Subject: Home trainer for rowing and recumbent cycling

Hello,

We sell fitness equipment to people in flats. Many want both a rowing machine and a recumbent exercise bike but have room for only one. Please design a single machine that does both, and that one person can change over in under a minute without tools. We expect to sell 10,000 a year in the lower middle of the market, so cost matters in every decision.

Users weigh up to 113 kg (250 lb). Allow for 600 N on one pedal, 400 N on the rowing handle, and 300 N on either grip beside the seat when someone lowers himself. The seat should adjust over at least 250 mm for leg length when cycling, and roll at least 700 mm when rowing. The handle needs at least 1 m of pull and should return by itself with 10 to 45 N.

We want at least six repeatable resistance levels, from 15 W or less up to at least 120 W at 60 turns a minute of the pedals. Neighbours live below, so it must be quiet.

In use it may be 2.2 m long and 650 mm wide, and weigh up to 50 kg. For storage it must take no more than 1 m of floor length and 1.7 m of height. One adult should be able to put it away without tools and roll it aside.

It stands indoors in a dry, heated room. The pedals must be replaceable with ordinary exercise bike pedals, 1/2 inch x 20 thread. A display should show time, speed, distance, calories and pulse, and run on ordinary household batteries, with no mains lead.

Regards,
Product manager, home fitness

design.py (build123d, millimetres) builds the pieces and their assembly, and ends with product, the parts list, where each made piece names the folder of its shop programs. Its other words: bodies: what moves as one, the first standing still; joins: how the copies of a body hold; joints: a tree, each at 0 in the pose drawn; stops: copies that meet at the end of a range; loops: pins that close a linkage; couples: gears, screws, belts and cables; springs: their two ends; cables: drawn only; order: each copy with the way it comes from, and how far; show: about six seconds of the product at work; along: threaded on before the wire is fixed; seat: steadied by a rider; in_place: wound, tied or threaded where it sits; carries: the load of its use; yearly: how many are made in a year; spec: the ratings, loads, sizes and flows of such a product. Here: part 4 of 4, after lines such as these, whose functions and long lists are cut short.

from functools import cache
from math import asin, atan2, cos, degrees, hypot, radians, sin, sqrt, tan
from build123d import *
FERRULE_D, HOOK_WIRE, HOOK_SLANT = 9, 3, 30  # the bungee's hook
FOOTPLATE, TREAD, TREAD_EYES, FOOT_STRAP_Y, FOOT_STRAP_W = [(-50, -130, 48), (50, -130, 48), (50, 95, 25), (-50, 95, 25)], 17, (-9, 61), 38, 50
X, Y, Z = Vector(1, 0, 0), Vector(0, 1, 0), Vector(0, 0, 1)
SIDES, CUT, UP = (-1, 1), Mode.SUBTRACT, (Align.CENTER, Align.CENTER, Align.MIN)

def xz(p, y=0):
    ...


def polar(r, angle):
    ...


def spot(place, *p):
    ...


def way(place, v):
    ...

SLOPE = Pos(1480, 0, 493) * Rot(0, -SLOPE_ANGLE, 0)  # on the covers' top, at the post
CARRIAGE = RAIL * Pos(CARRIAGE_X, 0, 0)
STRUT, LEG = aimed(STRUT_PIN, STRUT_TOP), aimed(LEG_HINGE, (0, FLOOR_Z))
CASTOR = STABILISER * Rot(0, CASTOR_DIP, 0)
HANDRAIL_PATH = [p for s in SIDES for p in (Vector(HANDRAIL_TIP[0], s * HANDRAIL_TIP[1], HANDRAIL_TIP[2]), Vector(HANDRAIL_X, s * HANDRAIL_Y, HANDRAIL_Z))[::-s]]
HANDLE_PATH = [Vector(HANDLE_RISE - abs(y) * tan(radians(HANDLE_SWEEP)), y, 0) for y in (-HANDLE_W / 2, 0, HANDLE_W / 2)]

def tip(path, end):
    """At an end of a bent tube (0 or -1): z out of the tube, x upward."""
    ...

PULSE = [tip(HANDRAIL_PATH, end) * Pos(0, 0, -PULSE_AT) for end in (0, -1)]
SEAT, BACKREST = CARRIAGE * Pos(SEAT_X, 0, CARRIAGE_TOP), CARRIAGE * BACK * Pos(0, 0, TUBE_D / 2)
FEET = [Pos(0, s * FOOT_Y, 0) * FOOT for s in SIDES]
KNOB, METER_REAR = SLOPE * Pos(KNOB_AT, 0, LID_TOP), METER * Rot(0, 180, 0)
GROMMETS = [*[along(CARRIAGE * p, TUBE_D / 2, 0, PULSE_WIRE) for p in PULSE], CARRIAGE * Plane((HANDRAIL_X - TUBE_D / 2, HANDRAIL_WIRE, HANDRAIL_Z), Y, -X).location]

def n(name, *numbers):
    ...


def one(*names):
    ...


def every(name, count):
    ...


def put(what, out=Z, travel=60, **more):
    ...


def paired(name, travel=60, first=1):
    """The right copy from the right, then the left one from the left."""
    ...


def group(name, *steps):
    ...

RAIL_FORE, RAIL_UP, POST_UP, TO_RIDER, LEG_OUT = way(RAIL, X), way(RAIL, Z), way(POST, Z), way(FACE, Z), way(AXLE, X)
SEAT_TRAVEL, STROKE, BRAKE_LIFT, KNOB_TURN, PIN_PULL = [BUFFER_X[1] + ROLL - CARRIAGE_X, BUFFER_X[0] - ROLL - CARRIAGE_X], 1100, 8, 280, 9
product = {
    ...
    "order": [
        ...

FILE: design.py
        put(n("Hoop sleeve", 5, 6, 7), -Y), put(every("Guide bolt", 3), -Y), put(every("Guide washer", 3), Y, 28), put(every("Guide nut", 3), Y, 28), {"put": ["Wound strap-1"], "in_place": "wound"},
        put("Bungee hook-1", xz(polar(1, 90 - HOOK_SLANT)), 15),
        group("top", put("Top cover-1"), put(one("Knob body", "Load knob"), way(KNOB, Z)), put(every("Knob screw", 2), way(KNOB, -Z), 40)),
        put("@top", POST_UP, 160), put(every("Top screw", 2), way(SLOPE, Z)),
        group("roller", put("Strap roller-1"), put(one("Strap bearing inner", "Strap bearing outer"), -Y), put("Bearing spacer-1", Y),
              put(["Strap bearing inner-2", "Strap bearing outer-2"], Y), put("Roller axle-1", Y, 80), *paired("Axle spacer")),
        put("@roller", POST_UP, 80), *paired("Lock washer"), *paired("Roller screw"),
        put("Right cover-1", -Y, 220), put("Left cover-1", Y, 265), put(n("Cover screw", 1, 2), -Y), put(n("Cover screw", 3, 4), Y), put(every("Tie screw", 3), Y, 140),
        *[step for k, s, boss, spindle in ((1, -1, *one("Pedal boss", "Pedal spindle")), (2, 1, *one("Left pedal boss", "Left pedal spindle"))) for step in (
            group(f"crank {k}", put(f"Crank-{k}"), put([boss, f"Crank hub-{k}"], Y * s)), put(f"@crank {k}", Y * s), *[put(f"{c}-{k}", Y * s) for c in ("Crank washer", "Crank bolt", "Crank disc")],
            *[put(n(c, 2 * k - 1, 2 * k), Y * s) for c in ("Disc washer", "Disc screw")], put([spindle, f"Pedal-{k}", f"Pedal strap-{k}"], Y * s))],
        group("stabiliser", put("Front stabiliser-1"), *paired("End cap"), *[put([f"Castor bracket-{k}", f"Castor wheel-{k}"], way(CASTOR, X)) for k in (1, 2)], put(every("Castor screw", 4), way(CASTOR, X))),
        put("@stabiliser", X), put(every("Curved washer", 2), X), put(every("Stabiliser bolt", 2), X, 90), put(every("Stabiliser nut", 2), -X, 20),
        put("Foot shaft-1", Y, 320), *paired("Foot spacer", 150), *paired("Footplate", 130),
        {"put": every("Foot strap", 2), "in_place": "threaded"}, *paired("Foot washer"), *paired("Foot screw"), *paired("Side foot"),

        group("rail",
              group("pivot", put("Pivot tube-1"), put("Tongue-1", -RAIL_FORE), put(every("Weld nut", 2), RAIL_UP), *paired("Pivot bush"), put("Rail sleeve-1", Y, 120), put("Front cap-1", -RAIL_FORE, 100)),
              group("leg bracket", put("Leg bracket-1"), put("Leg stop-1", way(LEG, X))),
              put("Rail-1"), put("Nut plate-1", RAIL_FORE, 480), put("Nut plate-2", -RAIL_FORE, 350), put("Strut bracket-1", -RAIL_UP), put("@leg bracket", -RAIL_UP),
              put(every("Bracket bolt", 8), -RAIL_UP), put("@pivot", RAIL_FORE, 100), *paired("Tongue screw"), put("Buffer rod-1", Y, 110), *paired("Buffer"), *paired("Buffer screw")),
        put("@rail", -RAIL_FORE, 100), put("Rail bolt-1", Y, 140), put("Hinge nut-1", -Y),
        group("strut", put("Outer strut-1"), put("Plunger nut-1", way(STRUT, Z)), put("Strut bush-1", way(STRUT, X), 90), put("Inner strut-1", way(STRUT, X), 360),
              put(one("Release body", "Release knob"), way(STRUT, Z)), put(one("Strut foot sleeve", "Strut top sleeve"), Y, 70)),
        put("@strut", -Z, 100), put("Strut foot bolt-1", Y, 100), put("Hinge nut-2", -Y), put("Strut top bolt-1", Y, 100), put("Hinge nut-4", -Y),
        group("leg", put("Rear stabiliser-1"), put("Leg tube-1", way(LEG, -X)), *paired("End cap", first=3), put("Leg sleeve-1", Y, 90)),
        put("@leg", way(LEG, X), 100), put("Leg bolt-1", Y, 110), put("Hinge nut-3", -Y), put("Pull pin-1", -Y, 110), put(n("Nut cap", 1, 3, 5), -Y, 25), put(n("Nut cap", 2, 4, 6), Y, 25),
        group("seat",
              *[group(f"roller {k}", put(f"Seat roller-{k}"), put([f"Roller bearing inner-{k}", f"Roller bearing outer-{k}"], -Y * s), put(f"Roller bolt-{k}", -Y * s), put(f"Roller spacer-{k}", Y * s), put(f"Roller washer-{k}", Y * s))
                for k, s in zip((1, 2, 3, 4), SIDES * 2)],
              group("handrail", put("Handrail plate-1"), put("Handrail-1"), *[put(f"Grommet-{k + 1}", way(g, Z), 20) for k, g in enumerate(GROMMETS)], *[{"put": [c], "along": "Handrail-1"} for c in one("Right grip", "Left grip")],
                    *[step for k, p in enumerate(PULSE) for step in (put(f"Handrail plug-{k + 1}", way(CARRIAGE * p, Z)), put(f"Pulse plate-{k + 1}", way(CARRIAGE * p, X)), put(f"Pulse screw-{k + 1}", way(CARRIAGE * p, -X)))]),
              *[group(c, put(f"{c} board-1"), put(n("Tee nut", *range(k, k + 4)), way(p, Z)), put(f"{c} foam-1", way(p, Z)), put(f"{c} cover-1", way(p, Z), 80)) for c, k, p in (("Seat", 1, SEAT), ("Back", 5, BACKREST))],
              put("Carriage-1"), put("Backrest tube-1", RAIL_UP), put("Plunger nut-2", -Y), put(n("Weld nut", 3, 4, 5, 6), -RAIL_UP), put("Strain relief-1", Y), put("Pulse socket-1", -Y, 20), put("Socket nut-1", Y),
              *[step for k, s in zip((1, 2, 3, 4), SIDES * 2) for step in (put(f"@roller {k}", -Y * s, 35), put(f"Roller nut-{k}", Y * s, 20))],
              put("@handrail", RAIL_UP, 40), put(every("Handrail screw", 4), RAIL_UP, 30), put("@Seat", RAIL_UP), put(every("Seat screw", 4), -RAIL_UP),
              put("@Back", way(BACKREST, Z)), put(every("Back screw", 4), way(BACKREST, -Z))),
        put("@seat", -RAIL_FORE, 900), put(one("Spring pin body", "Spring pin"), -Y), put("Rear cap-1", -RAIL_FORE), put("Buffer rod-2", Y, 110), *paired("Buffer", first=3), *paired("Buffer screw", first=3),
        put(every("Pulse plug", 2), Y), put(every("Lead coupling", 2), POST_UP),
        put("Meter post-1", POST_UP), put("Post screw-1", -TO_RIDER),
        group("handle", put("Handle-1"), *[step for k, e in enumerate((0, -1)) for step in (put(f"Handle grip-{k + 1}", way(tip(HANDLE_PATH, e), Z), 160), put(f"Tube plug-{k + 1}", way(tip(HANDLE_PATH, e), Z)))]),
        put("@handle", -X), {"put": ["Strap loop-1"], "in_place": "tied"},
        group("meter", group("meter back", put("Meter back-1"), put(every("Door insert", 2), -TO_RIDER)),
              put("Meter front-1"), *[put(c, -TO_RIDER) for c in (*one("Keypad", "Display tape", "Display", "Board"), every("Board screw", 4), "@meter back", every("Case screw", 4), "Cell holder-1",
                                                                  every("Cell", 2), "Battery door-1", every("Door screw", 2))]),
        put("@meter", TO_RIDER), put(every("Meter screw", 4), -TO_RIDER),
    ],
    "show": [
        {"move": {"crank": 360, "pulley": 360, "pedal 1": -360, "pedal 2": -360}, "seconds": 2, "steady": True},
        {"move": {"spring pin": PIN_PULL, "knob": 120}, "seconds": 0.4},
        {"move": {"seat": 250}, "seconds": 0.8},
        {"move": {"seat": -350, "handle": 950, "pulley": 864}, "seconds": 1.4},
        {"move": {"seat": 0, "handle": 0, "pulley": 1200}, "seconds": 1.4},
    ],
    "carries": [{"on": ["Seat cover-1"], "newtons": 1110}],
    "seat": "Seat cover-1",
    "spec": {"volts": 3, "size": [1820, 585, 850], "grams": 41300, "mates": [["Pedal boss-1", "1/2-20"], ["Left pedal boss-1", "1/2-20"]],
             "loads": [{"on": "Pedal spindle-1", "newtons": 600, "way": [0, 0, -1]}, {"on": "Handrail-1", "newtons": 300, "way": [0, 0, -1], "at": spot(CARRIAGE, HANDRAIL_PATH[0])},
                       {"on": "Strap roller-1", "newtons": 700, "way": [-0.7, 0, -0.7]}, {"on": "Back cover-1", "newtons": 600, "way": way(BACKREST, -Z)},
                       *[{"on": f"Footplate-{k}", "newtons": 300, "way": way(p, -Z), "at": spot(p, 0, -30, TREAD)} for k, p in enumerate(FEET, 1)]]},
}
